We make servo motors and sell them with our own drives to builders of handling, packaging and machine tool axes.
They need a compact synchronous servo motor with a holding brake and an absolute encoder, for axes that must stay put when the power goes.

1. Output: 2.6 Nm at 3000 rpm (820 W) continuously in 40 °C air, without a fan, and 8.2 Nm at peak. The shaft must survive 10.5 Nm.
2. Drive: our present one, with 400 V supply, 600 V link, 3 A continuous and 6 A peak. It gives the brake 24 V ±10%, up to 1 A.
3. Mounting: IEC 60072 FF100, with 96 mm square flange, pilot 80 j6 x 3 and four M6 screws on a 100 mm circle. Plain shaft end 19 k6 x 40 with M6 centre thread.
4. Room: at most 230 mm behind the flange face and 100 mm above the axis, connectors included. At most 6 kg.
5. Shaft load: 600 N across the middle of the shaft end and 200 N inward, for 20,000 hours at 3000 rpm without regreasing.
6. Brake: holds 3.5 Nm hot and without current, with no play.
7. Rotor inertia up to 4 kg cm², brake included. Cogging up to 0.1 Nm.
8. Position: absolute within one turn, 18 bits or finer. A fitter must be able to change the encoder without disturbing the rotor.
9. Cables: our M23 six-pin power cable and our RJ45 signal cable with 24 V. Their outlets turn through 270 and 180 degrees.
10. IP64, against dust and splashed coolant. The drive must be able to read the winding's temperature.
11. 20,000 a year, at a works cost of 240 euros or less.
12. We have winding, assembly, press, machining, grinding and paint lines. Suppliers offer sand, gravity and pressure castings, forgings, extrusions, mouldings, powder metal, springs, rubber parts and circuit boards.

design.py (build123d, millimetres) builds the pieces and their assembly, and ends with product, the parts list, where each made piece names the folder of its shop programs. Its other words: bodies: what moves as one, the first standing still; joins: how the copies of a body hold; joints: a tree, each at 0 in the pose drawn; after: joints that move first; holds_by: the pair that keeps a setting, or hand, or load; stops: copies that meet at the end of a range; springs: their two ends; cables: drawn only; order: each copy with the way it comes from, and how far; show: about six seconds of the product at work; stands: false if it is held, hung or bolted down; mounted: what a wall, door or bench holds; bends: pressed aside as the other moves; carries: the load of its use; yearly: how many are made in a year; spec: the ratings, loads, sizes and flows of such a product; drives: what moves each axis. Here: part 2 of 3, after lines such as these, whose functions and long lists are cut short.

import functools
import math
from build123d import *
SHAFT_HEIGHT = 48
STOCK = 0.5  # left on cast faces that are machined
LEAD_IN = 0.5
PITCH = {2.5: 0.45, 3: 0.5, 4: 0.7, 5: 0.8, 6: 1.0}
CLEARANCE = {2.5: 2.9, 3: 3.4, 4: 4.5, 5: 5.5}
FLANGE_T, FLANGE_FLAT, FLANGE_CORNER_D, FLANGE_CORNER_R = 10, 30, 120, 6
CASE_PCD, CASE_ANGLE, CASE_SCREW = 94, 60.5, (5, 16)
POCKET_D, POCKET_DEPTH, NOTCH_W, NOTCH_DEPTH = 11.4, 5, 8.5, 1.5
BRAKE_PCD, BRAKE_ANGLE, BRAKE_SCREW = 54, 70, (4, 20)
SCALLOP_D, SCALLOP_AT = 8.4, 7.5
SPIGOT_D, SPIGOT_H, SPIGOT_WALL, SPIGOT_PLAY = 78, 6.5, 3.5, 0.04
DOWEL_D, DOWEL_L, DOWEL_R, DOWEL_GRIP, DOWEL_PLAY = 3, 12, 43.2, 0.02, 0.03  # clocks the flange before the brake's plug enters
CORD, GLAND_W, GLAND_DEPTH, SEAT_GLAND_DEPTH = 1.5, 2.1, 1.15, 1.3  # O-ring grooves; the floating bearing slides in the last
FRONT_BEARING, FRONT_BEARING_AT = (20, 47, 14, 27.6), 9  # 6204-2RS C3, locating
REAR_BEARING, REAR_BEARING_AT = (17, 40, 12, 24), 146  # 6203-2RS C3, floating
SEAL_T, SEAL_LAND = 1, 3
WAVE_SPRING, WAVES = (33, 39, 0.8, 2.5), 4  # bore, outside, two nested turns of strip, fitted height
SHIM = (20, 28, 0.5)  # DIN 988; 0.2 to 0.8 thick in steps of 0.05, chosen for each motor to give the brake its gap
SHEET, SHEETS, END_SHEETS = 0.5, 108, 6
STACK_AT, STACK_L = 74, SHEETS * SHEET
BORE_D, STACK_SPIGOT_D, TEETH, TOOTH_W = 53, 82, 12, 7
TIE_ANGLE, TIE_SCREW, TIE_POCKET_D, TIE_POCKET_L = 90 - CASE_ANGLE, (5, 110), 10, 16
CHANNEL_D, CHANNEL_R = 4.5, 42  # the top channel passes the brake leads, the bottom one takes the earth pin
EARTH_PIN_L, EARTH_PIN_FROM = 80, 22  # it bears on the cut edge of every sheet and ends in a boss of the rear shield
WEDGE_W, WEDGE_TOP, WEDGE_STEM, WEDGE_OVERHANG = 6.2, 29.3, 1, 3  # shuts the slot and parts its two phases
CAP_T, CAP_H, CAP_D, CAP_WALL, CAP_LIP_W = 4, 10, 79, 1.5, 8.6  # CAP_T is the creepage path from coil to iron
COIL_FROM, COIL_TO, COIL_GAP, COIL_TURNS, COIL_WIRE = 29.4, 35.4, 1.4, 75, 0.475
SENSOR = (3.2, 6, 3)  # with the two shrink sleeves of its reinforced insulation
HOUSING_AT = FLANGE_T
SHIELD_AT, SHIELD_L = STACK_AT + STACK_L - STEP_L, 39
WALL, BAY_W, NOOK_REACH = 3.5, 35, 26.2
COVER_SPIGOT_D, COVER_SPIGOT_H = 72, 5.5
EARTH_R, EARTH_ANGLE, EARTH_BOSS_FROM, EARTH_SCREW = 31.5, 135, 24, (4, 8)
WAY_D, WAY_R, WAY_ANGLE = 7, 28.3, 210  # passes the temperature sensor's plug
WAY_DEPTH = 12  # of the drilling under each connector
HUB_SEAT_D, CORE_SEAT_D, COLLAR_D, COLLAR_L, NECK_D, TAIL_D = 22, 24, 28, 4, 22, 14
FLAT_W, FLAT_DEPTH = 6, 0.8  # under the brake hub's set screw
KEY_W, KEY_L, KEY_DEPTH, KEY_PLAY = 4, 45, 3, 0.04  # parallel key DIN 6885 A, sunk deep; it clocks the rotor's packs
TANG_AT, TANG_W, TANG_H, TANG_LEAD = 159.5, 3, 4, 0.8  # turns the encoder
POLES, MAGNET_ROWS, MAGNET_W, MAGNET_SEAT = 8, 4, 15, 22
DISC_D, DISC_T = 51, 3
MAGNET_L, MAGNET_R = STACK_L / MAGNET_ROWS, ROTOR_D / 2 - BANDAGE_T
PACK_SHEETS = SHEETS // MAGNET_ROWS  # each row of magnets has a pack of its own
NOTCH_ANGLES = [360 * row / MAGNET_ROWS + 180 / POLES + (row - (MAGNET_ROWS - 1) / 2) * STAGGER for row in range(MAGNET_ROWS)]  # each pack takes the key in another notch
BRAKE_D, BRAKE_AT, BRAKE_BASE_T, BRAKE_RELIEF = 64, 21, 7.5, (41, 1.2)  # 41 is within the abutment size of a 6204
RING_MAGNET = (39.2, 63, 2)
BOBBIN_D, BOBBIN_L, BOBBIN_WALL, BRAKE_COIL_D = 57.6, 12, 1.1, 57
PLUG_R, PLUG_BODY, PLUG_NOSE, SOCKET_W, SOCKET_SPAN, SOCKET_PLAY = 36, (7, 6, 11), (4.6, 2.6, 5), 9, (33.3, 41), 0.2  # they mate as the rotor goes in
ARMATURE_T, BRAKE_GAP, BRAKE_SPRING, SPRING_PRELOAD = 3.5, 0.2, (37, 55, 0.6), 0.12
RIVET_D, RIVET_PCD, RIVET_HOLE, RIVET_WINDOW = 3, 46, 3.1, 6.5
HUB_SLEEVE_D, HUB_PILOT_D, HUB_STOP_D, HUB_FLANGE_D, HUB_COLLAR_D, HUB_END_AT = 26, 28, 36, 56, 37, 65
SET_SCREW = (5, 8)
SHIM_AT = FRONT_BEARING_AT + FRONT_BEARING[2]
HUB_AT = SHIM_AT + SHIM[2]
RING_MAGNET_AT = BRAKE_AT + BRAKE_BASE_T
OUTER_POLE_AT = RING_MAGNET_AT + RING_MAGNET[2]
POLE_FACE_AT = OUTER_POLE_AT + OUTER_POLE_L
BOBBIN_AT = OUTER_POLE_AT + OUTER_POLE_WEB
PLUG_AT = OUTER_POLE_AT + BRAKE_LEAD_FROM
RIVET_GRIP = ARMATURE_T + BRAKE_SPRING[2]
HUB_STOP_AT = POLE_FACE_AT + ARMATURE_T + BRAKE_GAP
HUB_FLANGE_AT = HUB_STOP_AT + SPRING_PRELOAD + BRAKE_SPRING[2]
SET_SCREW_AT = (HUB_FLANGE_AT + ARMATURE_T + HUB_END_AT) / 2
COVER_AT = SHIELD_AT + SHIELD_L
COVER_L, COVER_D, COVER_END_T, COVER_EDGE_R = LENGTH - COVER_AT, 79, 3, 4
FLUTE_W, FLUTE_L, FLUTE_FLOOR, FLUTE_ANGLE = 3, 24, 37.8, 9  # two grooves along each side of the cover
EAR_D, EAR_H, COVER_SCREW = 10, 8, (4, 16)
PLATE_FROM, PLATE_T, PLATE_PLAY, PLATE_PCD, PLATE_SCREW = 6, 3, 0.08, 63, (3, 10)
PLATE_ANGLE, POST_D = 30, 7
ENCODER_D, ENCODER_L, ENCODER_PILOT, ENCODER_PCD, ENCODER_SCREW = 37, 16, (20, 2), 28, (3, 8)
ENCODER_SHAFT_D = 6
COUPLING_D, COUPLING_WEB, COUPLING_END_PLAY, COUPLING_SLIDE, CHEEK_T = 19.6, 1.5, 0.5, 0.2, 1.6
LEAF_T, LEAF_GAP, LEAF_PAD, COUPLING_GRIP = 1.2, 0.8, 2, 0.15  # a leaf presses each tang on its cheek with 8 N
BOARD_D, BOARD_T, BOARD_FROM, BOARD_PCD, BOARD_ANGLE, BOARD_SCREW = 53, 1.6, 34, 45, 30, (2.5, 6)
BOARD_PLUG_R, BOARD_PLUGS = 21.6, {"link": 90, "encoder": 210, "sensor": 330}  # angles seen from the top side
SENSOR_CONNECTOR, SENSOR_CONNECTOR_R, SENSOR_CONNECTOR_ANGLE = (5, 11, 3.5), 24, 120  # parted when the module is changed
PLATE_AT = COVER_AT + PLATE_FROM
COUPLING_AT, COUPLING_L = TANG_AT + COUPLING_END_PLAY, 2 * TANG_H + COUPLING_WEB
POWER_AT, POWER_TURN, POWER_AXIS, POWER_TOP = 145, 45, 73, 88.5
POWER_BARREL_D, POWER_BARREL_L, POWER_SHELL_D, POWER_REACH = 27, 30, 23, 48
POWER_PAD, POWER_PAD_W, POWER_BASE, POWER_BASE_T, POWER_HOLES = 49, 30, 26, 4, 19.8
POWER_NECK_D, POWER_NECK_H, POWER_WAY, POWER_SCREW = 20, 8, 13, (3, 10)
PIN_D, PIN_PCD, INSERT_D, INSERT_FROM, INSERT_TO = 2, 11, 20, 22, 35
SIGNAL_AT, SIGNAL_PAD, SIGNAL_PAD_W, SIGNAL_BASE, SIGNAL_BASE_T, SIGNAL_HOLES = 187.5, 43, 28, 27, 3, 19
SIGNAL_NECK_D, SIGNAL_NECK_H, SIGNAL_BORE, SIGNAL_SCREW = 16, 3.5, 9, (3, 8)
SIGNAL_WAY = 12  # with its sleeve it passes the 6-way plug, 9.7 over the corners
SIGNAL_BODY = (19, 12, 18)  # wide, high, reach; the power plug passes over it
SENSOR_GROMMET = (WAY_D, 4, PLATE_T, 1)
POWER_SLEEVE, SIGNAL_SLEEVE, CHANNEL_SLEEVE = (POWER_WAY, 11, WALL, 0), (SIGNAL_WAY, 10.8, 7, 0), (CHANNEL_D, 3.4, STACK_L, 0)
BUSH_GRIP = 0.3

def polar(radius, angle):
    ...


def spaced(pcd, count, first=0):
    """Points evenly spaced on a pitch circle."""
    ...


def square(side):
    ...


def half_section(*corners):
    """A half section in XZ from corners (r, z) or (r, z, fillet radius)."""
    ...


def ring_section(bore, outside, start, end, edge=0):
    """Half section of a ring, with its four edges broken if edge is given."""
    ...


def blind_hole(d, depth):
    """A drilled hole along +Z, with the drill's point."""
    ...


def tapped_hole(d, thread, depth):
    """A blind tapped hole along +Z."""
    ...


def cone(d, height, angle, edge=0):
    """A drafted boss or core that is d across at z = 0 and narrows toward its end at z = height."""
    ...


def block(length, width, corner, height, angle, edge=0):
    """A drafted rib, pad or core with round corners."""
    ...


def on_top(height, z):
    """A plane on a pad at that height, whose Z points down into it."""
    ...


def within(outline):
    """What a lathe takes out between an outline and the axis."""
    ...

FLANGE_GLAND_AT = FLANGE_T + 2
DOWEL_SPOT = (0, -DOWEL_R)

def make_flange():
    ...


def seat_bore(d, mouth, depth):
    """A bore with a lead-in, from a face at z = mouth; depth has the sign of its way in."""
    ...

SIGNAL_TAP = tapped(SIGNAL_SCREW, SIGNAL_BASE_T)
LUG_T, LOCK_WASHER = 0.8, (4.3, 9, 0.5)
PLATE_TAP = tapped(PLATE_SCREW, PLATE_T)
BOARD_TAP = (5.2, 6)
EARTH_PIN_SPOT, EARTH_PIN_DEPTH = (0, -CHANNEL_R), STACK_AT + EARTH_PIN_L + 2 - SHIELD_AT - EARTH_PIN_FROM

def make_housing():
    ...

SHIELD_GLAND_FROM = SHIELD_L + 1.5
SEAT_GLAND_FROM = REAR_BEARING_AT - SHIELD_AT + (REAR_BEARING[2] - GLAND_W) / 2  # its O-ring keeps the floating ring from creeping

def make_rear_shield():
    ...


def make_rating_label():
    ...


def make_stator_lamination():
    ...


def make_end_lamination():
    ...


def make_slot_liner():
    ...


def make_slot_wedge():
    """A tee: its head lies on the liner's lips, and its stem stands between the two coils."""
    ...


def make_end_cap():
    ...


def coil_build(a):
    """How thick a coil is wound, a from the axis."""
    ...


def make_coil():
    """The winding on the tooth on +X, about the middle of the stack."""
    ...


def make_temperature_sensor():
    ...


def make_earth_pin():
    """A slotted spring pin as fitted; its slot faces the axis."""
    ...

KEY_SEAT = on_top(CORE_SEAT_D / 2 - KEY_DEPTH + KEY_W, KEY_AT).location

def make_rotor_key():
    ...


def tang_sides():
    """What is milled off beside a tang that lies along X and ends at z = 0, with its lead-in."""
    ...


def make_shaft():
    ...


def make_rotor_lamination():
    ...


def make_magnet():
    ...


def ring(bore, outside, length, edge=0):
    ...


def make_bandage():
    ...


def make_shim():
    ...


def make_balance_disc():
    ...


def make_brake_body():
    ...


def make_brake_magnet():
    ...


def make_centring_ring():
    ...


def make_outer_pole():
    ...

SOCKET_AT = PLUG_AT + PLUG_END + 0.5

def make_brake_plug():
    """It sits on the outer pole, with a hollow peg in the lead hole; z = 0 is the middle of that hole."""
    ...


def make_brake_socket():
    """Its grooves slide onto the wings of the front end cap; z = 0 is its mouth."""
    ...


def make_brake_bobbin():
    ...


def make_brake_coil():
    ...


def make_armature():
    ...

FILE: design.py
def make_brake_spring():
    """Flat when free. The closed armature's rivets pull it out of its plane by preload and gap, so they are drawn that far into it."""
    with BuildPart() as spring:
        add(ring(*BRAKE_SPRING))
        with PolarLocations(RIVET_PCD / 2, 6):
            Hole(RIVET_HOLE / 2)
    return spring.part


HUB_L = HUB_END_AT - HUB_AT
HUB_STOP_FROM, HUB_FLANGE_FROM, HUB_RELIEF = HUB_STOP_AT - HUB_AT, HUB_FLANGE_AT - HUB_AT, (1.5, 0.3)


def hub_front():
    """Sleeve, pilot, the stop on which the spring holds the open armature, and the spring's face."""
    sleeve, pilot, stop, step = HUB_SLEEVE_D / 2, HUB_PILOT_D / 2, HUB_STOP_D / 2, POLE_FACE_AT - HUB_AT + 0.6
    return [(sleeve - 0.3, 0), (sleeve, 0.3), (sleeve, step), (pilot - 0.3, step), (pilot, step + 0.3), (pilot, HUB_STOP_FROM),
            (stop, HUB_STOP_FROM), (stop, HUB_FLANGE_FROM), (HUB_FLANGE_D / 2, HUB_FLANGE_FROM)]


def hub_back():
    collar, back = HUB_COLLAR_D / 2, HUB_FLANGE_FROM + ARMATURE_T
    return [(collar - LEAD_IN, HUB_L), (collar, HUB_L - LEAD_IN), (collar, back, 0.8), (HUB_FLANGE_D / 2, back)]


def make_brake_hub():
    bore = HUB_SEAT_D / 2
    with BuildPart() as hub:
        revolve(half_section((bore, 0), *hub_front(), *hub_back()[::-1], (bore + 0.3, HUB_L), (bore, HUB_L - 0.3)), Axis.Z)
        revolve(ring_section(HUB_PILOT_D - 2 * HUB_RELIEF[1], HUB_STOP_D, HUB_STOP_FROM - HUB_RELIEF[0], HUB_STOP_FROM), Axis.Z, mode=Mode.SUBTRACT)
        with PolarLocations(RIVET_PCD / 2, 3):
            Hole(RIVET_WINDOW / 2)
        with PolarLocations(RIVET_PCD / 2, 3, 60):
            Hole(RIVET_HOLE / 2)
        with Locations(on_top(HUB_COLLAR_D / 2, SET_SCREW_AT - HUB_AT)):
            add(blind_hole(SET_SCREW[0], HUB_COLLAR_D / 3), mode=Mode.SUBTRACT)
    return hub.part


# ---------------------------------------------------------------- encoder module

COVER_BORE_L = PLATE_FROM + PLATE_T
COVER_FLOOR = COVER_L - COVER_END_T


@functools.cache
def cover_casting():
    reach = CASE_PCD / 2 + EAR_D / 2 - COVER_SPIGOT_D / 2 + 3
    with BuildPart() as casting:
        with Locations((0, 0, -STOCK)):
            add(cone(COVER_D, COVER_L + STOCK, 1, COVER_EDGE_R))
            with PolarLocations(CASE_PCD / 2 + EAR_D / 2 - reach / 2, 4, CASE_ANGLE):
                add(block(reach, EAR_D, EAR_D / 2 - 0.5, EAR_H + STOCK, 2, 0.6))
            with Locations((0, SIGNAL_PAD + 0.9 - 2 * WALL)):
                add(block(SIGNAL_PAD_W, 4 * WALL, 2, COVER_L - COVER_EDGE_R, 0.8, 1))
            add(cone(COVER_SPIGOT_D - 2 * STOCK + 0.3, COVER_FLOOR + STOCK, 1.6, 1.5), mode=Mode.SUBTRACT)
        for angle in (FLUTE_ANGLE, -FLUTE_ANGLE):
            with Locations((0, 0, COVER_L)), PolarLocations(FLUTE_FLOOR + FLUTE_W, 2, angle):
                add(block(2 * FLUTE_W, FLUTE_W, 0.9, -FLUTE_L, 1.5), mode=Mode.SUBTRACT)
        with Locations((0, 0, COVER_FLOOR + 1)):
            with PolarLocations(PLATE_PCD / 2 + 0.9, 3, PLATE_ANGLE):
                add(block(POST_D + 3.6, POST_D + 1.2, 2, COVER_BORE_L - STOCK - COVER_FLOOR - 1, 1.8))
            with PolarLocations(BOARD_PCD / 2, 3, BOARD_ANGLE):
                add(cone(POST_D - 0.5, BOARD_FROM - COVER_FLOOR - 1, 4.5))
        with Locations((0, 0, -STOCK)), PolarLocations(CASE_PCD / 2, 4, CASE_ANGLE):
            add(cone(CLEARANCE[COVER_SCREW[0]] - 0.1, EAR_H + STOCK, 3.5), mode=Mode.SUBTRACT)
    return casting.part


def cover_bore():
    return seat_bore(COVER_SPIGOT_D, 0, COVER_BORE_L)[:-1] + [(PLATE_PCD / 2 - POST_D, COVER_BORE_L)]


def make_encoder_cover():
    with BuildPart() as cover:
        add(cover_casting())
        revolve(ring_section(0, FLANGE_CORNER_D, -1, 0), Axis.Z, mode=Mode.SUBTRACT)
        revolve(within(cover_bore()), Axis.Z, mode=Mode.SUBTRACT)
        with PolarLocations(CASE_PCD / 2, 4, CASE_ANGLE):
            Hole(CLEARANCE[COVER_SCREW[0]] / 2)
        with Locations((0, 0, COVER_BORE_L)), PolarLocations(PLATE_PCD / 2, 3, PLATE_ANGLE):
            add(tapped_hole(PLATE_SCREW[0], *PLATE_TAP), mode=Mode.SUBTRACT)
        with Locations((0, 0, BOARD_FROM)), PolarLocations(BOARD_PCD / 2, 3, BOARD_ANGLE):
            add(tapped_hole(BOARD_SCREW[0], *BOARD_TAP), mode=Mode.SUBTRACT)
        with Locations(on_top(SIGNAL_PAD, SIGNAL_AT - COVER_AT)):
            Box(SIGNAL_PAD_W + 2, 2 * COVER_L, 2, align=(Align.CENTER, Align.CENTER, Align.MAX), mode=Mode.SUBTRACT)
            add(blind_hole(SIGNAL_WAY, WAY_DEPTH), mode=Mode.SUBTRACT)
            with Locations(*square(SIGNAL_HOLES)):
                add(tapped_hole(SIGNAL_SCREW[0], *SIGNAL_TAP), mode=Mode.SUBTRACT)
    return cover.part


PLATE_SINK = 6.9  # for an ISO 10642 M3 head
HEAD_DROP = PLATE_SINK / 2 - 1.12 * PLATE_SCREW[0]


def make_encoder_plate():
    with BuildPart() as plate:
        add(ring(ENCODER_PILOT[0], COVER_SPIGOT_D - PLATE_PLAY, PLATE_T))
        with PolarLocations(ENCODER_PCD / 2, 3, 90):
            Hole(CLEARANCE[ENCODER_SCREW[0]] / 2)
        with Locations(polar(WAY_R, WAY_ANGLE)):
            Hole(WAY_D / 2)
        with Locations(*[Location((x, y, 0), (180, 0, 0)) for x, y in spaced(PLATE_PCD, 3, PLATE_ANGLE)]):
            CounterSinkHole(CLEARANCE[PLATE_SCREW[0]] / 2, PLATE_SINK / 2, counter_sink_angle=90)
    return plate.part


ENCODER_TAP_L = 7


def make_encoder():
    pilot, outside = ENCODER_PILOT[0] / 2 - 0.01, ENCODER_D / 2
    bore = ENCODER_SHAFT_D / 2 + 0.03
    with BuildPart() as encoder:
        revolve(half_section((bore, -ENCODER_PILOT[1]), (pilot - LEAD_IN, -ENCODER_PILOT[1]), (pilot, LEAD_IN - ENCODER_PILOT[1]), (pilot, 0), (outside, 0),
                             (outside, ENCODER_L, 1.5), (0, ENCODER_L), (0, ENCODER_L - 4), (bore, ENCODER_L - 4)), Axis.Z)
        with PolarLocations(ENCODER_PCD / 2, 3, 90):
            add(blind_hole(ENCODER_SCREW[0], ENCODER_TAP_L), mode=Mode.SUBTRACT)
    return encoder.part


def make_encoder_shaft():
    """With the tang of its coupling hub; z = 0 is the encoder's mounting face."""
    tip = COUPLING_AT + COUPLING_L + COUPLING_END_PLAY - TANG_H - PLATE_AT - PLATE_T
    with BuildPart() as shaft:
        revolve(half_section((0, tip), (TAIL_D / 2 - LEAD_IN, tip), (TAIL_D / 2, tip + LEAD_IN), (TAIL_D / 2, -ENCODER_PILOT[1] - 0.1),
                             (ENCODER_SHAFT_D / 2, -ENCODER_PILOT[1] - 0.1), (ENCODER_SHAFT_D / 2, ENCODER_L - 4.1), (0, ENCODER_L - 4.1)), Axis.Z)
        with Locations(crossed(tip)):
            add(tang_sides(), mode=Mode.SUBTRACT)
    return shaft.part


SLOT_L = TAIL_D + 2 * COUPLING_SLIDE


def crossed(z):
    """Turns a piece end for end and by a quarter turn, and lifts it to z."""
    return Plane(origin=(0, 0, z), x_dir=(0, 1, 0), z_dir=(0, 0, -1)).location


@functools.cache
def coupling_jaws():
    """A frame round one tang, with its mouth at z = 0: a stiff cheek, a leaf with a pad, and two ends that centre the disc."""
    flank, pad, leaf = TANG_W / 2, TANG_W / 2 - COUPLING_GRIP, TANG_W / 2 + CHEEK_T - LEAF_T
    with BuildPart() as jaws:
        with Locations((0, 0, TANG_H)):
            add(block(SLOT_L + 2 * CHEEK_T, TANG_W + 2 * CHEEK_T, 1, -TANG_H, 0.8))
        with BuildSketch(Plane.YZ):
            Polygon((-flank - TANG_LEAD, 0), (flank + TANG_LEAD, 0), (pad, TANG_LEAD + COUPLING_GRIP), (pad, TANG_H - LEAF_GAP), (TAIL_D, TANG_H - LEAF_GAP),
                    (TAIL_D, TANG_H), (-flank, TANG_H), (-flank, TANG_LEAD), align=None)
        extrude(amount=SLOT_L / 2, both=True, mode=Mode.SUBTRACT)
        with Locations(*[(side * (SLOT_L + LEAF_PAD) / 4, 0) for side in (1, -1)]):
            Box((SLOT_L - LEAF_PAD) / 2, leaf, TANG_H, align=(Align.CENTER, Align.MIN, Align.MIN), mode=Mode.SUBTRACT)
    return jaws.part


def make_coupling_disc():
    """An Oldham disc. Each leaf is drawn into its tang by as much as it is bent."""
    with BuildPart() as disc:
        with Locations((0, 0, TANG_H)):
            add(cone(COUPLING_D, COUPLING_WEB, 1))
        with Locations(Location(), crossed(COUPLING_L)):
            add(coupling_jaws())
    return disc.part


def make_sensor_connector():
    """Plug and socket, mated along Y."""
    width, length, height = SENSOR_CONNECTOR
    with BuildPart() as connector:
        Box(width - 1, length, height - 0.5, align=(Align.CENTER, Align.CENTER, Align.MIN))
        with Locations((0, length / 2, 0)):
            Box(width, 0.7 * length, height, align=(Align.CENTER, Align.MAX, Align.MIN))
    return connector.part


BOARD_HOLE = 2.7


def make_board():
    with BuildPart() as board:
        with BuildSketch():
            Circle(BOARD_D / 2)
            with PolarLocations(BOARD_PCD / 2, 3, BOARD_ANGLE):
                Circle(BOARD_HOLE / 2, mode=Mode.SUBTRACT)
        extrude(amount=BOARD_T)
    return board.part


# ---------------------------------------------------------------- connectors: Z is the swivel axis, the mouth faces +X

def connector_base(side, thick, holes, neck_d, neck_h, way, drilling):
    """A square foot with a neck, and a groove underneath for the O-ring round the motor's drilling."""
    with BuildPart() as base:
        with BuildSketch():
            RectangleRounded(side, side, 3)
        extrude(amount=thick)
        revolve(half_section((0, 0), (neck_d / 2, 0), (neck_d / 2, neck_h), (way / 2 + 1.5, neck_h), (way / 2 + 1.5, neck_h + 3), (0, neck_h + 3)), Axis.Z)
        Hole(way / 2)
        revolve(ring_section(drilling + 3, drilling + 3 + 2 * GLAND_W, 0, GLAND_DEPTH), Axis.Z, mode=Mode.SUBTRACT)
        with Locations(*square(holes)):
            Hole(CLEARANCE[3] / 2)
    return base.part


def make_power_base():
    return connector_base(POWER_BASE, POWER_BASE_T, POWER_HOLES, POWER_NECK_D, POWER_NECK_H, POWER_WAY, POWER_WAY)


POWER_RISE = POWER_AXIS - POWER_PAD
# The elbow's back as distance along its barrel, width, top and corner radius
POWER_BACK = [(-8.2, 5, POWER_TOP - 0.8, 2.4), (-6, 12, POWER_TOP, 4), (0, 17, POWER_TOP - 0.3, 7), (7, 26, POWER_TOP - 1, 12), (POWER_BARREL_L - 4, 26.6, POWER_AXIS + 13.6, 13.2)]
POWER_PANEL, POWER_PANEL_DEPTH = [(0.3, 63), (6.5, 63), (6.5, 80), (0.3, 85)], 0.6  # a sunk panel with a mitred top on each flank, as distance and height


def make_power_elbow():
    barrel, under = POWER_BARREL_D / 2, POWER_RISE - POWER_BARREL_D / 2 + 0.2
    along = Plane.YZ.shift_origin((0, 0, POWER_RISE))
    with BuildPart() as elbow:
        for u, width, top, corner in POWER_BACK:
            with BuildSketch(Plane.YZ.offset(u)), Locations((0, under)):
                RectangleRounded(width, top - POWER_PAD - under, corner, align=(Align.CENTER, Align.MIN))
        loft(ruled=True)
        start, end = (Vector(u, -width / 2, -POWER_PAD) for u, width, _, _ in POWER_BACK[1:3])
        with BuildSketch(Plane(origin=start, x_dir=end - start, z_dir=(end - start).cross(Vector(0, 0, 1)))):
            Polygon(*POWER_PANEL, align=None)
        panel = extrude(amount=POWER_PANEL_DEPTH, both=True, mode=Mode.SUBTRACT)
        mirror(panel, about=Plane.XZ, mode=Mode.SUBTRACT)
        with BuildSketch(along.offset(POWER_BACK[3][0] + 1)):
            Circle(barrel)
        extrude(amount=POWER_BARREL_L - POWER_BACK[3][0] - 1)
        revolve(half_section((0, POWER_NECK_H), (POWER_NECK_D / 2 + 0.5, POWER_NECK_H), (POWER_NECK_D / 2 + 0.5, POWER_NECK_H + 5), (8, POWER_RISE - 3), (0, POWER_RISE - 3)), Axis.Z)
        revolve(half_section((0, 0), (POWER_WAY / 2 + 1.53, 0), (POWER_WAY / 2 + 1.53, POWER_NECK_H + 3.1), (POWER_WAY / 2, POWER_NECK_H + 3.1),
                             (POWER_WAY / 2, POWER_RISE + 6, 3), (0, POWER_RISE + 6)), Axis.Z, mode=Mode.SUBTRACT)
        for u, d in ((0, POWER_WAY - 0.5), (7, INSERT_D), (POWER_BARREL_L + 1, INSERT_D)):
            with BuildSketch(along.offset(u)):
                Circle(d / 2)
        loft(ruled=True, mode=Mode.SUBTRACT)
    return elbow.part


def make_power_shell():
    """The plated M23 x 1 nose, from the end of the elbow."""
    length, shell, bore = POWER_REACH - POWER_BARREL_L, POWER_SHELL_D / 2, INSERT_D / 2
    with BuildPart() as nose:
        revolve(half_section((bore, 0), (shell + 0.7, 0), (shell + 0.7, 3), (shell - 0.8, 3), (shell - 0.8, 5), (shell, 5.8),
                             (shell, length - 0.8), (shell - 0.8, length), (bore, length)), Axis.Z)
    return nose.part


def make_power_insert():
    with BuildPart() as insert:
        revolve(ring_section(0, INSERT_D, 0, POWER_REACH - INSERT_FROM - 0.5), Axis.Z)
        revolve(ring_section(0, INSERT_D - 2.4, INSERT_TO - INSERT_FROM, POWER_REACH), Axis.Z, mode=Mode.SUBTRACT)
        with Locations((0, INSERT_D / 2 - 1.2, 0)):  # key
            Box(2, 2, POWER_REACH - INSERT_FROM - 0.5, align=(Align.CENTER, Align.CENTER, Align.MIN))
        with PolarLocations(PIN_PCD / 2, 6):
            Hole(PIN_D / 2)
    return insert.part


def make_power_pin():
    length = POWER_REACH - INSERT_FROM
    with BuildPart() as pin:
        revolve(half_section((0, -2), (PIN_D / 2, -2), (PIN_D / 2, length - 3, 0.8), (0, length - 3)), Axis.Z)
    return pin.part


def make_signal_base():
    with BuildPart() as base:
        add(connector_base(SIGNAL_BASE, SIGNAL_BASE_T, SIGNAL_HOLES, SIGNAL_NECK_D, SIGNAL_NECK_H, SIGNAL_BORE, SIGNAL_WAY))
        with Locations((0, 0, SIGNAL_BASE_T)), Locations(*square(SIGNAL_HOLES)):
            CounterSinkHole(CLEARANCE[SIGNAL_SCREW[0]] / 2, PLATE_SINK / 2, counter_sink_angle=90)
    return base.part


def make_signal_elbow():
    width, height, reach = SIGNAL_BODY
    middle = SIGNAL_NECK_H + height / 2
    with BuildPart() as elbow:
        with BuildSketch(Plane.XY.offset(SIGNAL_NECK_H)):
            Circle(width / 2)
            Rectangle(reach, width, align=(Align.MIN, Align.CENTER))
        extrude(amount=height)
        fillet([e for e in elbow.edges().group_by(Axis.Z)[-1] if e.center().X < reach - 1], 2)
        revolve(half_section((0, 0), (SIGNAL_BORE / 2 + 1.53, 0), (SIGNAL_BORE / 2 + 1.53, SIGNAL_NECK_H + 3.1), (SIGNAL_BORE / 2, SIGNAL_NECK_H + 3.1),
                             (SIGNAL_BORE / 2, middle + 4), (0, middle + 4)), Axis.Z, mode=Mode.SUBTRACT)
        with BuildSketch(Plane.YZ.offset(reach)):  # mouth for an RJ45 plug, latch down, so that its boot clears the rear shield
            with Locations((0, middle + 1.6)):
                Rectangle(11.9, 6.9)
            with Locations((0, middle - 2.4)):
                Rectangle(6.1, 3.4)
        extrude(amount=5.5 - reach, mode=Mode.SUBTRACT)
    return elbow.part


# ---------------------------------------------------------------- standard parts

def make_inner_ring(bearing):
    bore, _, width, land = bearing
    with BuildPart() as inner:
        revolve(half_section((bore / 2, 0, 0.8), (land / 2, 0), (land / 2, width), (bore / 2, width, 0.8)), Axis.Z)
    return inner.part


def make_outer_ring(bearing):
    """With the room of the balls, and a recess for the seal on each side."""
    _, outside, width, land = bearing
    with BuildPart() as outer:
        revolve(half_section((land / 2 + 0.05, 0), (outside / 2, 0, 0.8), (outside / 2, width, 0.8), (land / 2 + 0.05, width)), Axis.Z)
        for start in (0, width - SEAL_T - 0.2):
            revolve(ring_section(0, outside - 2 * SEAL_LAND, start, start + SEAL_T + 0.2), Axis.Z, mode=Mode.SUBTRACT)
    return outer.part


def make_bearing_seal(bearing):
    return ring(bearing[3] + 0.1, bearing[1] - 2 * SEAL_LAND, SEAL_T)


def make_wave_spring():
    """Both turns as one strip, which lies on z = 0 at 0 degrees."""
    bore, outside, strip, height = WAVE_SPRING
    rise, run, far, quarter = height - strip, outside / 7, outside / 3, 90 / WAVES
    with BuildPart() as half_wave:
        with BuildSketch(Plane.YZ):
            with BuildLine():
                for z in (0, strip):
                    Line((-far, z), (-run, z))
                    Spline((-run, z), (run, z + rise), tangents=((1, 0), (1, 0)))
                    Line((run, z + rise), (far, z + rise))
                Line((-far, 0), (-far, strip))
                Line((far, rise), (far, height))
            make_face()
        extrude(amount=outside)
        revolve(ring_section(bore, outside, -1, height + 1).rotate(Axis.Z, -quarter), Axis.Z, 2 * quarter, mode=Mode.INTERSECT)
    rising = half_wave.part.rotate(Axis.Z, quarter)
    with BuildPart() as spring:
        with PolarLocations(0, WAVES):
            add(rising)
            add(rising.mirror(Plane.XZ))
    return spring.part


def make_o_ring(bore):
    with BuildPart() as o_ring:
        Torus((bore + CORD) / 2, CORD / 2)
    return o_ring.part


def make_bush(hole, bore, length, collar):
    """It goes into its hole from z = 0 downward."""
    with BuildPart() as bush:
        revolve(ring_section(bore, hole + BUSH_GRIP, -length, 0), Axis.Z)
        if collar:
            revolve(ring_section(bore, hole + 2 * collar, 0, collar, 0.2), Axis.Z)
    return bush.part


def shank(d, length):
    tip = 0.12 * d
    return [(0, -length), (d / 2 - tip, -length), (d / 2, tip - length), (d / 2, 0)]


def make_cap_screw(d, length):
    """ISO 4762."""
    head, key = {3: (5.5, 2.5), 4: (7, 3), 5: (8.5, 4)}[d]
    with BuildPart() as screw:
        revolve(half_section(*shank(d, length), (head / 2, 0), (head / 2, 0.9 * d), (head / 2 - 0.1 * d, d), (0, d)), Axis.Z)
        with BuildSketch(Plane.XY.offset(d)):
            RegularPolygon(key / 2, 6, major_radius=False)
        extrude(amount=-0.55 * d, mode=Mode.SUBTRACT)
    return screw.part


def make_case_screw():
    """ISO 14580 cheese head with a six-lobe socket."""
    head, height, lobes = 8.5, 3.7, 4.5
    with BuildPart() as screw:
        revolve(half_section(*shank(*CASE_SCREW), (head / 2, 0), (head / 2, height, 1), (0, height)), Axis.Z)
        with BuildSketch(Plane.XY.offset(height)):
            Circle(lobes / 2)
            with PolarLocations(0.54 * lobes, 6):
                Circle(0.2 * lobes, mode=Mode.SUBTRACT)
        extrude(amount=-2, mode=Mode.SUBTRACT)
    return screw.part


def make_pan_screw(d, length):
    """ISO 7045."""
    head, height = {2.5: (5, 2.1), 3: (5.6, 2.4), 4: (8, 3.1)}[d]
    with BuildPart() as screw:
        revolve(half_section(*shank(d, length), (head / 2, 0), (head / 2, height, height / 2), (0, height)), Axis.Z)
        with BuildSketch(Plane.XY.offset(height)):
            Rectangle(d, d / 4)
            Rectangle(d / 4, d)
        extrude(amount=-height / 2, mode=Mode.SUBTRACT)
    return screw.part


def make_countersunk_screw(d, length):
    """ISO 10642."""
    head = 1.12 * d
    with BuildPart() as screw:
        revolve(half_section(*shank(d, length)[:-1], (d / 2, d / 2 - head), (head, 0), (0, 0)), Axis.Z)
        with BuildSketch():
            RegularPolygon(d / 3, 6, major_radius=False)
        extrude(amount=-0.44 * d, mode=Mode.SUBTRACT)
    return screw.part


def make_set_screw(d, length):
    """ISO 4026."""
    with BuildPart() as screw:
        revolve(half_section(*shank(d, length), (0, 0)), Axis.Z)
        with BuildSketch():
            RegularPolygon(d / 4, 6, major_radius=False)
        extrude(amount=-d / 2, mode=Mode.SUBTRACT)
    return screw.part

def make_rivet():
    head, height = 0.875 * RIVET_D, 0.6 * RIVET_D
    with BuildPart() as rivet:
        revolve(half_section((0, height), (head, height, height - 0.1), (head, 0), (RIVET_D / 2, 0), (RIVET_D / 2, -RIVET_GRIP), (head, -RIVET_GRIP),
                             (head, -RIVET_GRIP - height, height - 0.1), (0, -RIVET_GRIP - height)), Axis.Z)
    return rivet.part


def make_dowel():
    with BuildPart() as dowel:
        Cylinder(DOWEL_D / 2, DOWEL_L, align=(Align.CENTER, Align.CENTER, Align.MIN))
        chamfer(dowel.edges().filter_by(GeomType.CIRCLE), 0.3)
    return dowel.part


def make_lock_washer():
    """DIN 137, pressed flat."""
    return ring(*LOCK_WASHER)


LUG_REACH = 10


def make_earth_lug():
    """DIN 46234 ring terminal; its barrel lies along +X."""
    with BuildPart() as lug:
        with BuildSketch():
            Circle(4)
            Rectangle(LUG_REACH, 3, align=(Align.MIN, Align.CENTER))
            Circle(2.15, mode=Mode.SUBTRACT)
        extrude(amount=LUG_T)
        with BuildSketch(Plane.YZ.offset(LUG_REACH)), Locations((0, 1.7)):
            Circle(1.6)
        extrude(amount=-4)
    return lug.part


# ---------------------------------------------------------------- places

MOTOR = Plane(origin=(0, 0, SHAFT_HEIGHT), x_dir=(-1, 0, 0), z_dir=(0, 1, 0)).location
FORWARD = Rot(0, 180, 0)  # a piece whose Z points to the shaft end
UPRIGHT = Plane(origin=(0, 0, 0), x_dir=(0, 0, 1), z_dir=(0, 1, 0)).location  # Z up, X to the rear


def at(station, x=0, y=0, turn=0):
    return MOTOR * Pos(x, y, station) * Rot(0, 0, turn)


POWER_FOOT = at(POWER_AT, 0, POWER_PAD) * UPRIGHT
POWER_ELBOW = POWER_FOOT * Rot(0, 0, -POWER_TURN)
POWER_NOSE = POWER_ELBOW * Plane.YZ.shift_origin((0, 0, POWER_RISE)).location
SIGNAL_FOOT = at(SIGNAL_AT, 0, SIGNAL_PAD) * UPRIGHT
BOARD = at(COVER_AT + BOARD_FROM) * FORWARD
EARTH = at(SHIELD_AT + EARTH_BOSS_FROM, *polar(EARTH_R, EARTH_ANGLE)) * FORWARD
EARTH_LUG = EARTH * Rot(0, 0, -40)
PACK_TURNS = [90 - angle for angle in NOTCH_ANGLES]
ENCODER_LEAD_ANGLE = 180 - BOARD_PLUGS["encoder"]
SENSOR_JOINT = at(PLATE_AT, *polar(SENSOR_CONNECTOR_R, SENSOR_CONNECTOR_ANGLE), SENSOR_CONNECTOR_ANGLE) * FORWARD
SENSOR_ANGLE, SENSOR_R = WAY_ANGLE, (COIL_FROM + COIL_TO) / 2
SENSOR_ON = at(STACK_AT + STACK_L + CAP_T + coil_build(SENSOR_R), *polar(SENSOR_R, SENSOR_ANGLE), SENSOR_ANGLE) * Rot(0, -180 / TEETH, 0)
FLANGE_O_RING, COVER_O_RING = SPIGOT_D - 2 * CORD, COVER_SPIGOT_D - 2 * CORD
SEAT_O_RING, POWER_O_RING, SIGNAL_O_RING = REAR_BEARING[1] - 0.5, POWER_WAY + 3.5, SIGNAL_WAY + 3.5

if __name__ == "__main__":
    stator_sheet, end_sheet, rotor_sheet = make_stator_lamination(), make_end_lamination(), make_rotor_lamination()
    wedge = make_slot_wedge()
    liner, end_cap, coil, magnet, disc = make_slot_liner(), make_end_cap(), make_coil(), make_magnet(), make_balance_disc()
    front_seal, rear_seal, rivet, pin = make_bearing_seal(FRONT_BEARING), make_bearing_seal(REAR_BEARING), make_rivet(), make_power_pin()
    case_screw, brake_screw, tie_screw, cover_screw = make_case_screw(), make_cap_screw(*BRAKE_SCREW), make_cap_screw(*TIE_SCREW), make_cap_screw(*COVER_SCREW)
    power_screw, signal_screw, encoder_screw = make_pan_screw(*POWER_SCREW), make_countersunk_screw(*SIGNAL_SCREW), make_pan_screw(*ENCODER_SCREW)
    plate_screw, board_screw = make_countersunk_screw(*PLATE_SCREW), make_pan_screw(*BOARD_SCREW)
    assembly = Compound(children=[
        at(0) * make_flange(),  # Flange-1
        at(HOUSING_AT) * make_housing(),  # Housing-1
        at(SHIELD_AT) * make_rear_shield(),  # Rear shield-1
        at(COVER_AT) * make_encoder_cover(),  # Encoder cover-1
        *[at(POCKET_DEPTH, x, y, turn) * FORWARD * case_screw for (x, y), turn in zip(spaced(CASE_PCD, 4, CASE_ANGLE), (0, 10, 0, 5))],  # Case screw
        *[at(SCALLOP_AT, x, y) * FORWARD * brake_screw for x, y in spaced(BRAKE_PCD, 4, BRAKE_ANGLE)],  # Brake screw
        *[at(HOUSING_AT + TIE_POCKET_L, x, y) * FORWARD * tie_screw for x, y in spaced(CASE_PCD, 4, TIE_ANGLE)],  # Tie screw
        *[at(COVER_AT + EAR_H, x, y) * cover_screw for x, y in spaced(CASE_PCD, 4, CASE_ANGLE)],  # Cover screw
        at(HOUSING_AT - DOWEL_L / 2, *DOWEL_SPOT) * make_dowel(),  # Dowel-1
        at(FLANGE_GLAND_AT + GLAND_W / 2) * make_o_ring(FLANGE_O_RING),  # Flange O-ring-1
        at(SHIELD_AT + SHIELD_GLAND_FROM + GLAND_W / 2) * make_o_ring(COVER_O_RING),  # Cover O-ring-1
        *[at(STACK_AT + k * SHEET) * stator_sheet for k in range(END_SHEETS, SHEETS - END_SHEETS)],  # Stator lamination
        *[at(STACK_AT + k * SHEET) * end_sheet for k in (*range(END_SHEETS), *range(SHEETS - END_SHEETS, SHEETS))],  # End lamination
        *[at(STACK_AT - CAP_T, turn=360 * (k + 0.5) / TEETH) * liner for k in range(TEETH)],  # Slot liner
        at(STACK_AT) * FORWARD * end_cap,  # End cap-1
        at(STACK_AT + STACK_L, turn=SENSOR_ANGLE - 90) * end_cap,  # End cap-2
        *[at(STACK_AT + STACK_L / 2, turn=360 * k / TEETH) * coil for k in range(TEETH)],  # Coil
        *[at(STACK_AT - CAP_T - WEDGE_OVERHANG, turn=360 * (k + 0.5) / TEETH) * wedge for k in range(TEETH)],  # Slot wedge
        at(STACK_AT, *EARTH_PIN_SPOT) * make_earth_pin(),  # Earth pin-1
        SENSOR_ON * make_temperature_sensor(),  # Temperature sensor-1
        at(STACK_AT + STACK_L / 2, 0, SHAFT_HEIGHT) * UPRIGHT * Rot(0, 0, 90) * make_rating_label(),  # Rating label-1
        at(0) * make_shaft(),  # Shaft-1
        at(0) * KEY_SEAT * make_rotor_key(),  # Rotor key-1
        *[at(STACK_AT + k * SHEET, turn=PACK_TURNS[k // PACK_SHEETS]) * rotor_sheet for k in range(SHEETS)],  # Rotor lamination
        *[at(STACK_AT + row * MAGNET_L, turn=PACK_TURNS[row] + 360 * k / POLES) * magnet for row in range(MAGNET_ROWS) for k in range(POLES)],  # Magnet
        at(STACK_AT) * make_bandage(),  # Bandage-1
        *[at(station) * disc for station in (STACK_AT - DISC_T, STACK_AT + STACK_L)],  # Balance disc
        at(FRONT_BEARING_AT) * make_inner_ring(FRONT_BEARING),  # Front bearing inner ring-1
        at(FRONT_BEARING_AT) * make_outer_ring(FRONT_BEARING),  # Front bearing outer ring-1
        *[at(FRONT_BEARING_AT + z) * front_seal for z in (0.2, FRONT_BEARING[2] - SEAL_T - 0.2)],  # Front bearing seal
        at(REAR_BEARING_AT) * make_inner_ring(REAR_BEARING),  # Rear bearing inner ring-1
        at(REAR_BEARING_AT) * make_outer_ring(REAR_BEARING),  # Rear bearing outer ring-1
        *[at(REAR_BEARING_AT + z) * rear_seal for z in (0.2, REAR_BEARING[2] - SEAL_T - 0.2)],  # Rear bearing seal
        at(SHIELD_AT + SEAT_GLAND_FROM + GLAND_W / 2) * make_o_ring(SEAT_O_RING),  # Seat O-ring-1
        at(REAR_BEARING_AT + REAR_BEARING[2]) * make_wave_spring(),  # Wave spring-1
        at(BRAKE_AT) * make_brake_body(),  # Brake body-1
        at(RING_MAGNET_AT) * make_centring_ring(),  # Centring ring-1
        at(RING_MAGNET_AT) * make_brake_magnet(),  # Brake magnet-1
        at(OUTER_POLE_AT) * make_outer_pole(),  # Outer pole-1
        at(BOBBIN_AT) * make_brake_bobbin(),  # Brake bobbin-1
        at(BOBBIN_AT + BOBBIN_WALL) * make_brake_coil(),  # Brake coil-1
        at(PLUG_AT) * make_brake_plug(),  # Brake plug-1
        at(SOCKET_AT) * make_brake_socket(),  # Brake socket-1
        at(SHIM_AT) * make_shim(),  # Shim-1
        at(POLE_FACE_AT) * make_armature(),  # Armature-1
        at(HUB_FLANGE_AT - BRAKE_SPRING[2]) * make_brake_spring(),  # Brake spring-1
        at(HUB_AT) * make_brake_hub(),  # Brake hub-1
        *[at(POLE_FACE_AT + RIVET_GRIP, x, y) * rivet for x, y in spaced(RIVET_PCD, 3)],  # Armature rivet
        *[at(HUB_FLANGE_AT + ARMATURE_T, x, y) * rivet for x, y in spaced(RIVET_PCD, 3, 60)],  # Hub rivet
        at(SET_SCREW_AT, 0, HUB_SEAT_D / 2 - FLAT_DEPTH + SET_SCREW[1]) * UPRIGHT * make_set_screw(*SET_SCREW),  # Set screw-1
        at(COUPLING_AT) * make_coupling_disc(),  # Coupling disc-1
        at(PLATE_AT) * make_encoder_plate(),  # Encoder plate-1
        at(PLATE_AT + PLATE_T) * make_encoder(),  # Encoder-1
        at(PLATE_AT + PLATE_T) * make_encoder_shaft(),  # Encoder shaft-1
        *[at(PLATE_AT, x, y) * FORWARD * encoder_screw for x, y in spaced(ENCODER_PCD, 3, 90)],  # Encoder screw
        *[at(PLATE_AT + HEAD_DROP, x, y) * FORWARD * plate_screw for x, y in spaced(PLATE_PCD, 3, PLATE_ANGLE)],  # Plate screw
        SENSOR_JOINT * make_sensor_connector(),  # Sensor connector-1
        BOARD * make_board(),  # Board-1
        *[BOARD * Pos(x, y, BOARD_T) * board_screw for x, y in spaced(BOARD_PCD, 3, BOARD_ANGLE)],  # Board screw
        EARTH_LUG * make_earth_lug(),  # Earth lug-1
        EARTH * Pos(0, 0, LUG_T) * make_lock_washer(),  # Lock washer-1
        EARTH * Pos(0, 0, LUG_T + LOCK_WASHER[2]) * make_pan_screw(*EARTH_SCREW),  # Earth screw-1
        POWER_FOOT * make_power_base(),  # Power base-1
        POWER_FOOT * Pos(0, 0, GLAND_DEPTH / 2) * make_o_ring(POWER_O_RING),  # Power O-ring-1
        *[POWER_FOOT * Pos(x, y, POWER_BASE_T) * power_screw for x, y in square(POWER_HOLES)],  # Power screw
        POWER_ELBOW * make_power_elbow(),  # Power elbow-1
        POWER_NOSE * Pos(0, 0, POWER_BARREL_L) * make_power_shell(),  # Power shell-1
        POWER_NOSE * Pos(0, 0, INSERT_FROM) * make_power_insert(),  # Power insert-1
        *[POWER_NOSE * Pos(x, y, INSERT_FROM) * pin for x, y in spaced(PIN_PCD, 6)],  # Power pin
        SIGNAL_FOOT * make_signal_base(),  # Signal base-1
        SIGNAL_FOOT * Pos(0, 0, GLAND_DEPTH / 2) * make_o_ring(SIGNAL_O_RING),  # Signal O-ring-1
        *[SIGNAL_FOOT * Pos(x, y, SIGNAL_BASE_T - HEAD_DROP) * signal_screw for x, y in square(SIGNAL_HOLES)],  # Signal screw
        SIGNAL_FOOT * make_signal_elbow(),  # Signal elbow-1
        at(PLATE_AT + PLATE_T, *polar(WAY_R, WAY_ANGLE)) * make_bush(*SENSOR_GROMMET),  # Sensor grommet-1
        at(STACK_AT + STACK_L, 0, CHANNEL_R) * make_bush(*CHANNEL_SLEEVE),  # Channel sleeve-1
        POWER_FOOT * make_bush(*POWER_SLEEVE),  # Power sleeve-1
        SIGNAL_FOOT * make_bush(*SIGNAL_SLEEVE),  # Signal sleeve-1
    ])


# ---------------------------------------------------------------- product

def copies(name, first, last=None):
    return [f"{name}-{k}" for k in (range(first, last + 1) if last else range(1, first + 1))]


def spot(place, *local):
    return [round(v, 2) for v in (place * Pos(*local)).position]


def via(place, point, way, body="stator"):
    """A point of a cable and its direction there, both given in a place's own axes."""
    start = (place * Pos(*point)).position
    return [body, [round(v, 2) for v in start], [round(v, 3) for v in ((place * Pos(*point) * Pos(*way)).position - start).normalized()]]


def cable(d, colour, *points):
    return {"d": d, "finish": f"{colour} plastic", "through": list(points)}


BACK, FORTH, UP = (0, 0, 1), (0, 0, -1), (0, 1, 0)
COIL_START_R, COIL_END_R, LEAD_BEND = COIL_FROM + 0.4, COIL_TO - 0.6, 7


def terminal(tooth, radius, way):
    """Where the wire leaves a coil's rear end."""
    return via(at(STACK_AT + STACK_L + CAP_T + coil_build(radius), turn=360 * tooth / TEETH), (radius, 0, 0), way)


def link_wire(first, last, start_r, end_r, radius, height):
    """A sleeved link from one tooth to another; it is laced down on the coil ends and set in the resin."""
    arch = [via(at(STACK_AT + STACK_L + CAP_H + height, turn=360 * tooth / TEETH), (radius, 0, 0), (0, 1, 0))
            for tooth in (first + 0.42, (first + last) / 2, last - 0.42)]
    return cable(0.8, "white", terminal(first, start_r, BACK), *(arch if last - first > 1 else arch[1:2]), terminal(last, end_r, FORTH))


def in_neck(pin):
    """Where a pin's lead stands in the connector's neck."""
    v, w = polar(PIN_PCD / 2, 60 * pin)
    return -0.68 * w, 0.68 * v


def to_pin(pin):
    """Up through the connector's neck and round its elbow to one of its pins."""
    (u, side), (v, w) = in_neck(pin), polar(PIN_PCD / 2, 60 * pin)
    return [via(POWER_ELBOW, (u, side, -1), BACK), via(POWER_ELBOW, (u, side, POWER_RISE + w - LEAD_BEND), BACK, "power head"),
            via(POWER_ELBOW, (u + LEAD_BEND, 0.85 * v, POWER_RISE + w), (1, 0, 0), "power head"), via(POWER_NOSE, (v, w, INSERT_FROM - 2), BACK, "power head")]


def lap(station, radius, *angles, way=1):
    """Points of a lead that lies round the axis, as slack."""
    return [via(at(station, turn=angle), (radius, 0, 0), (0, way, 0)) for angle in angles]


def phase_lead(tooth, colour, pin):
    """It lies half round behind the coils, so that it can be drawn out to its pin and can twist with the connector."""
    first = 360 * tooth / TEETH + 35
    return cable(1.6, colour, terminal(tooth, COIL_START_R, BACK), *lap(POWER_AT - 1, COIL_FROM + 2 - 1.8 * pin, first, (first + 390) / 2, 390), *to_pin(pin))


def earth_lead(pin):
    """It lies further round than any other lead, and so is the last to come taut."""
    return cable(1.6, "#9ab520", via(EARTH_LUG, (LUG_REACH, 0, 1.7), (1, 0, 0)), *lap(POWER_AT + 2.5, EARTH_R + 2, *range(EARTH_ANGLE + 45, 391, 42)), *to_pin(pin))


def brake_leads(side, colour, pin):
    """One core from the coil to the plug, and from the socket through the stack and a slack loop to its pin."""
    x, loop, ends = 0.75 * side, COIL_TO + 1 + 0.75 * side, STACK_AT + STACK_L + CAP_H
    return [cable(1.3, colour, via(at(PLUG_AT), (x, BRAKE_COIL_D / 2, 0), UP), via(at(PLUG_AT), (x, BRAKE_D / 2 + 1, 0), UP)),
            cable(1.3, colour, via(at(STACK_AT - CAP_H - 3), (x, SOCKET_SPAN[1], 0), (0, 1, 2)), via(at(STACK_AT - CAP_T), (x, CHANNEL_R, 0), BACK),
                  via(at(STACK_AT + STACK_L), (x, CHANNEL_R, 0), BACK), via(at(ends - 2), (x, CHANNEL_R, 0), BACK), *lap(ends + 5, loop, 70, 40, 15, way=-1),
                  via(at(ends + 9, turn=8), (loop, 0, 0), BACK), *lap(ends + 13, loop, 15, 45), *lap(POWER_AT + 2, loop - 3, 72), *to_pin(pin))]


def socket(name, across=0):
    """The mouth of one of the board's sockets, as a cable enters it."""
    return via(BOARD * Rot(0, 0, BOARD_PLUGS[name]), (BOARD_PLUG_R, across, BOARD_T + 4), FORTH)


def sensor_leads(side, colour):
    """One core of the Pt1000's pair: double-insulated through the rear shield to its connector, and from there through the plate to the board."""
    way, mouth, (_, length, height) = WAY_R + side, -side, SENSOR_CONNECTOR
    return [cable(1.2, colour, via(SENSOR_ON, (side, 0, SENSOR[2]), BACK), via(at(COVER_AT - 2, turn=WAY_ANGLE - 3), (way + 1.2, 0, 0), BACK),
                  *lap(PLATE_AT - 2.2, way + 1.2, *range(WAY_ANGLE + 9, 450, 55)), via(SENSOR_JOINT, (mouth, -length / 2, height / 2), (0, 1, 0))),
            cable(0.8, colour, via(SENSOR_JOINT, (mouth, length / 2, height / 2), (0, 1, 0)), *lap(PLATE_AT - 4, way - 1, WAY_ANGLE - 45, WAY_ANGLE - 12),
                  *[via(at(PLATE_AT + z, turn=WAY_ANGLE), (way - 0.8, 0, 0), BACK) for z in (1.8, PLATE_T + 1)],
                  *lap(PLATE_AT + 11, way - 3.5, *range(WAY_ANGLE + 22, WAY_ANGLE + 330, 60)), socket("sensor", mouth))]


def made(name, material, finish, **more):
    return {name: {"folder": name.lower().replace(" ", "_"), "material": material, "finish": finish, **more}}


def bought(name, what, **more):
    return {name: {"bought": what, **more}}


def bush(name, kind, sizes):
    return bought(name, "silicone cable {} {:g} x {:g} x {:g}".format(kind, *sizes), material="silicone", finish="#8c3b2a rubber")


def metric(standard, screw):
    return f"{standard} M{screw[0]}x{screw[1]}"


def chain(names, how):
    return [[a, b, how] for a, b in zip(names, names[1:])]


def put(names, way=None, travel=None, **more):
    step = {"put": [names] if isinstance(names, str) else names, **more}
    return {**step, "from": way, "travel": travel} if way else step


FRONT, REAR, ABOVE = [0, -1, 0], [0, 1, 0], [0, 0, 1]
PAINT = "#3b3f43 paint"
ALLOY = "aluminium A380"
LAMINATION = "electrical steel M400-50A"
SEAL = "rubber FKM"
POWER_PLUG = "angled rotatable M23 power connector, size 1, 6 pins, 630 V 30 A"
SIGNAL_PLUG = "angled rotatable RJ45 signal connector with 24 V contacts"
MOTOR_GRADE = "polyurea grease and seals to 150 C"
FRONT_BALLS, REAR_BALLS = f"sealed ball bearing 6204-2RS C3, 20 x 47 x 14, {MOTOR_GRADE}", f"sealed ball bearing 6203-2RS C3, 17 x 40 x 12, {MOTOR_GRADE}"
ENCODER = "optical absolute encoder 37 mm, 20 bit single-turn, 3.3 V 0.3 W, to 120 C"
STATOR_STACK = copies("End lamination", END_SHEETS) + copies("Stator lamination", SHEETS - 2 * END_SHEETS) + copies("End lamination", END_SHEETS + 1, 2 * END_SHEETS)
ROTOR_STACK = copies("Rotor lamination", SHEETS)
PACKS = [ROTOR_STACK[row * PACK_SHEETS:(row + 1) * PACK_SHEETS] for row in range(MAGNET_ROWS)]
MAGNETS = copies("Magnet", POLES * MAGNET_ROWS)
FRONT_BEARING_PARTS = ["Front bearing inner ring-1", "Front bearing outer ring-1", *copies("Front bearing seal", 2)]
REAR_BEARING_PARTS = ["Rear bearing inner ring-1", "Rear bearing outer ring-1", *copies("Rear bearing seal", 2)]
POWER_HEAD = ["Power elbow-1", "Power shell-1", "Power insert-1", *copies("Power pin", 6)]

product = {
    "name": "Synchronous servo motor with holding brake and absolute encoder, 96 mm flange",
    "yearly": 20000,
    "pieces": {
        **made("Flange", ALLOY, "aluminium", inside="#77767a paint"),
        **made("Housing", ALLOY, PAINT, inside="aluminium"),
        **made("Rear shield", ALLOY, PAINT, inside="aluminium"),
        **made("Encoder cover", ALLOY, PAINT, inside="aluminium"),
        **made("Stator lamination", LAMINATION, PAINT, inside="steel"),  # stack and castings are painted as one after assembly
        **made("End lamination", LAMINATION, "steel"),
        **made("Rotor lamination", LAMINATION, "steel"),
        **made("Slot liner", "PPSU", "#efe8d2 plastic", flexible=True),  # liner, wedge and end cap bear the 155 C of class F
        **made("Slot wedge", "PPSU", "#c8963c plastic"),
        **made("End cap", "PPS-GF40", "black plastic"),
        **made("Rating label", "PET", "#c9cbcd plastic"),
        **made("Shaft", "steel C45", "steel"),
        **made("Balance disc", "aluminium 5052-H32", "aluminium"),
        **made("Brake body", "sintered steel", "steel"),
        **made("Centring ring", "brass C360", "brass"),
        **made("Outer pole", "sintered steel", "steel"),
        **made("Brake bobbin", "PA6-GF30 V0", "#e6dfc8 plastic"),
        **made("Armature", "steel DC01", "steel"),
        **made("Brake spring", "spring steel", "blackened steel", flexible=True),
        **made("Brake hub", "aluminium 6061-T6", "aluminium"),
        **made("Coupling disc", "PPSU", "black plastic", flexible=True),
        **made("Encoder plate", "aluminium 5052-H32", "aluminium"),
        **made("Board", "FR4", "green"),
        **bought("Coil", f"enamelled copper wire {COIL_WIRE} mm, class F, {COIL_TURNS} turns", material="copper", finish="copper", grams=19),
        **bought("Brake coil", "enamelled copper wire 0.25 mm, 900 turns, coil 24 V 12 W", material="copper", finish="copper", grams=60),
        **bought("Magnet", "NdFeB N42SH segment magnet 15 x 13.5 x 3.7", material="steel", finish="nickel", grams=5),
        **bought("Brake magnet", "PPS-bonded NdFeB ring magnet {1:g} x {0:g} x {2:g}, axially magnetised, remanence 0.6 T".format(*RING_MAGNET), material="PPS-GF40", finish="dark grey plastic", grams=21),
        **bought("Bandage", "glass fibre banding tape, two layers", material="fabric", finish="#d8cfa4 plastic", grams=5),
        **bought("Temperature sensor", "Pt1000 temperature sensor with reinforced insulation to IEC 61800-5-1, double sleeve, 6 kV impulse", finish="white plastic", grams=0.3),
        **bought("Front bearing inner ring", FRONT_BALLS, material="bearing steel 100Cr6", finish="steel", grams=30),
        **bought("Front bearing outer ring", FRONT_BALLS, material="bearing steel 100Cr6", finish="steel", grams=74),  # with balls and cage
        **bought("Front bearing seal", FRONT_BALLS, finish="#0a0d18 plastic", grams=1.5),
        **bought("Rear bearing inner ring", REAR_BALLS, material="bearing steel 100Cr6", finish="steel", grams=19),
        **bought("Rear bearing outer ring", REAR_BALLS, material="bearing steel 100Cr6", finish="steel", grams=45),  # with balls and cage
        **bought("Rear bearing seal", REAR_BALLS, finish="#0a0d18 plastic", grams=1),
        **bought("Wave spring", "nested wave spring 39 x 33, two turns of 0.4, four waves, free height 4, 200 N at 2.5", material="spring steel", finish="blackened steel", flexible=True, grams=2),
        **bought("Encoder", ENCODER, finish="aluminium", grams=55,
                 threads=[{"male": False, "d": 3, "pitch": PITCH[3], "from": [x, y, 0], "to": [x, y, ENCODER_TAP_L]} for x, y in spaced(ENCODER_PCD, 3, 90)]),
        **bought("Encoder shaft", ENCODER, finish="steel", grams=5),
        **bought("Power base", POWER_PLUG, material="zinc", finish=PAINT, grams=20),
        **bought("Power elbow", POWER_PLUG, material="zinc", finish=PAINT, grams=65),
        **bought("Power shell", POWER_PLUG, material="brass C360", finish="nickel", grams=14),
        **bought("Power insert", POWER_PLUG, material="PBT-GF30 V0", finish="#a8201a plastic", grams=6),
        **bought("Power pin", POWER_PLUG, material="brass C360", finish="gold", grams=0.6),
        **bought("Signal base", SIGNAL_PLUG, material="zinc", finish=PAINT, grams=10),
        **bought("Signal elbow", SIGNAL_PLUG, material="zinc", finish=PAINT, grams=22),
        **bought("Flange O-ring", f"ORING {FLANGE_O_RING:g}x{CORD}", material=SEAL),
        **bought("Cover O-ring", f"ORING {COVER_O_RING:g}x{CORD}", material=SEAL),
        **bought("Seat O-ring", f"ORING {SEAT_O_RING:g}x{CORD}", material=SEAL),
        **bought("Power O-ring", f"ORING {POWER_O_RING:g}x{CORD}", material=SEAL),
        **bought("Signal O-ring", f"ORING {SIGNAL_O_RING:g}x{CORD}", material=SEAL),
        **bought("Case screw", "six-lobe cheese head screw ISO 14580 M5x16", material="steel", finish="zinc steel", grams=3.6,
                 threads=[{"male": True, "d": CASE_SCREW[0], "pitch": PITCH[CASE_SCREW[0]], "from": [0, 0, 0], "to": [0, 0, -CASE_SCREW[1]]}]),
        **bought("Brake screw", metric("ISO4762", BRAKE_SCREW), finish="zinc steel"),
        **bought("Tie screw", metric("ISO4762", TIE_SCREW), finish="zinc steel"),
        **bought("Cover screw", metric("ISO4762", COVER_SCREW), finish="zinc steel"),
        **bought("Power screw", metric("ISO7045", POWER_SCREW)),
        **bought("Signal screw", metric("ISO10642", SIGNAL_SCREW)),
        **bought("Encoder screw", metric("ISO7045", ENCODER_SCREW)),
        **bought("Board screw", metric("ISO7045", BOARD_SCREW)),
        **bought("Earth screw", metric("ISO7045", EARTH_SCREW)),
        **bought("Lock washer", f"DIN137 M{EARTH_SCREW[0]}"),
        **bought("Sensor connector", "2-pole wire-to-wire plug and socket, 1.25 mm pitch", finish="white plastic", grams=0.3),
        **bought("Brake plug", "2-pole blind-mate plug, 250 V 3 A", finish="white plastic", grams=1),
        **bought("Brake socket", "2-pole blind-mate panel socket with floating contacts, 250 V 3 A", finish="white plastic", grams=2),
        **bought("Shim", "shim ring DIN 988 {:g} x {:g} x {:g}".format(*SHIM), material="steel", finish="steel", grams=1.2),
        **bought("Rotor key", f"parallel key DIN 6885 A {KEY_W} x {KEY_W} x {KEY_L}", material="steel C45", finish="steel", grams=5.5),
        **bought("Earth pin", f"slotted spring pin {CHANNEL_D} x {EARTH_PIN_L}, tinned", material="spring steel", finish="tin", grams=6.7),
        **bought("Plate screw", metric("ISO10642", PLATE_SCREW)),
        **bought("Set screw", metric("ISO4026", SET_SCREW)),
        **bought("Armature rivet", f"RIVET {RIVET_D}x{RIVET_GRIP:g}"),
        **bought("Hub rivet", f"RIVET {RIVET_D}x{RIVET_GRIP:g}"),
        **bought("Dowel", f"ISO2338 {DOWEL_D}x{DOWEL_L}"),
        **bought("Earth lug", "ring terminal DIN 46234 4-1", material="copper", finish="tin", grams=0.6),
        **bush("Sensor grommet", "slit grommet", SENSOR_GROMMET),
        **bush("Channel sleeve", "sleeve", CHANNEL_SLEEVE), **bush("Power sleeve", "sleeve", POWER_SLEEVE), **bush("Signal sleeve", "sleeve", SIGNAL_SLEEVE),
    },
    "bodies": {
        "stator": ["Flange-1"],
        "rotor": ["Shaft-1", "Rotor key-1", "Shim-1", *ROTOR_STACK, *MAGNETS, "Bandage-1", *copies("Balance disc", 2), "Front bearing inner ring-1", "Rear bearing inner ring-1",
                  "Brake hub-1", "Brake spring-1", *copies("Hub rivet", 3), "Set screw-1", "Coupling disc-1", "Encoder shaft-1"],
        "armature": ["Armature-1", *copies("Armature rivet", 3)],
        "power head": POWER_HEAD,
        "signal head": ["Signal elbow-1"],
    },
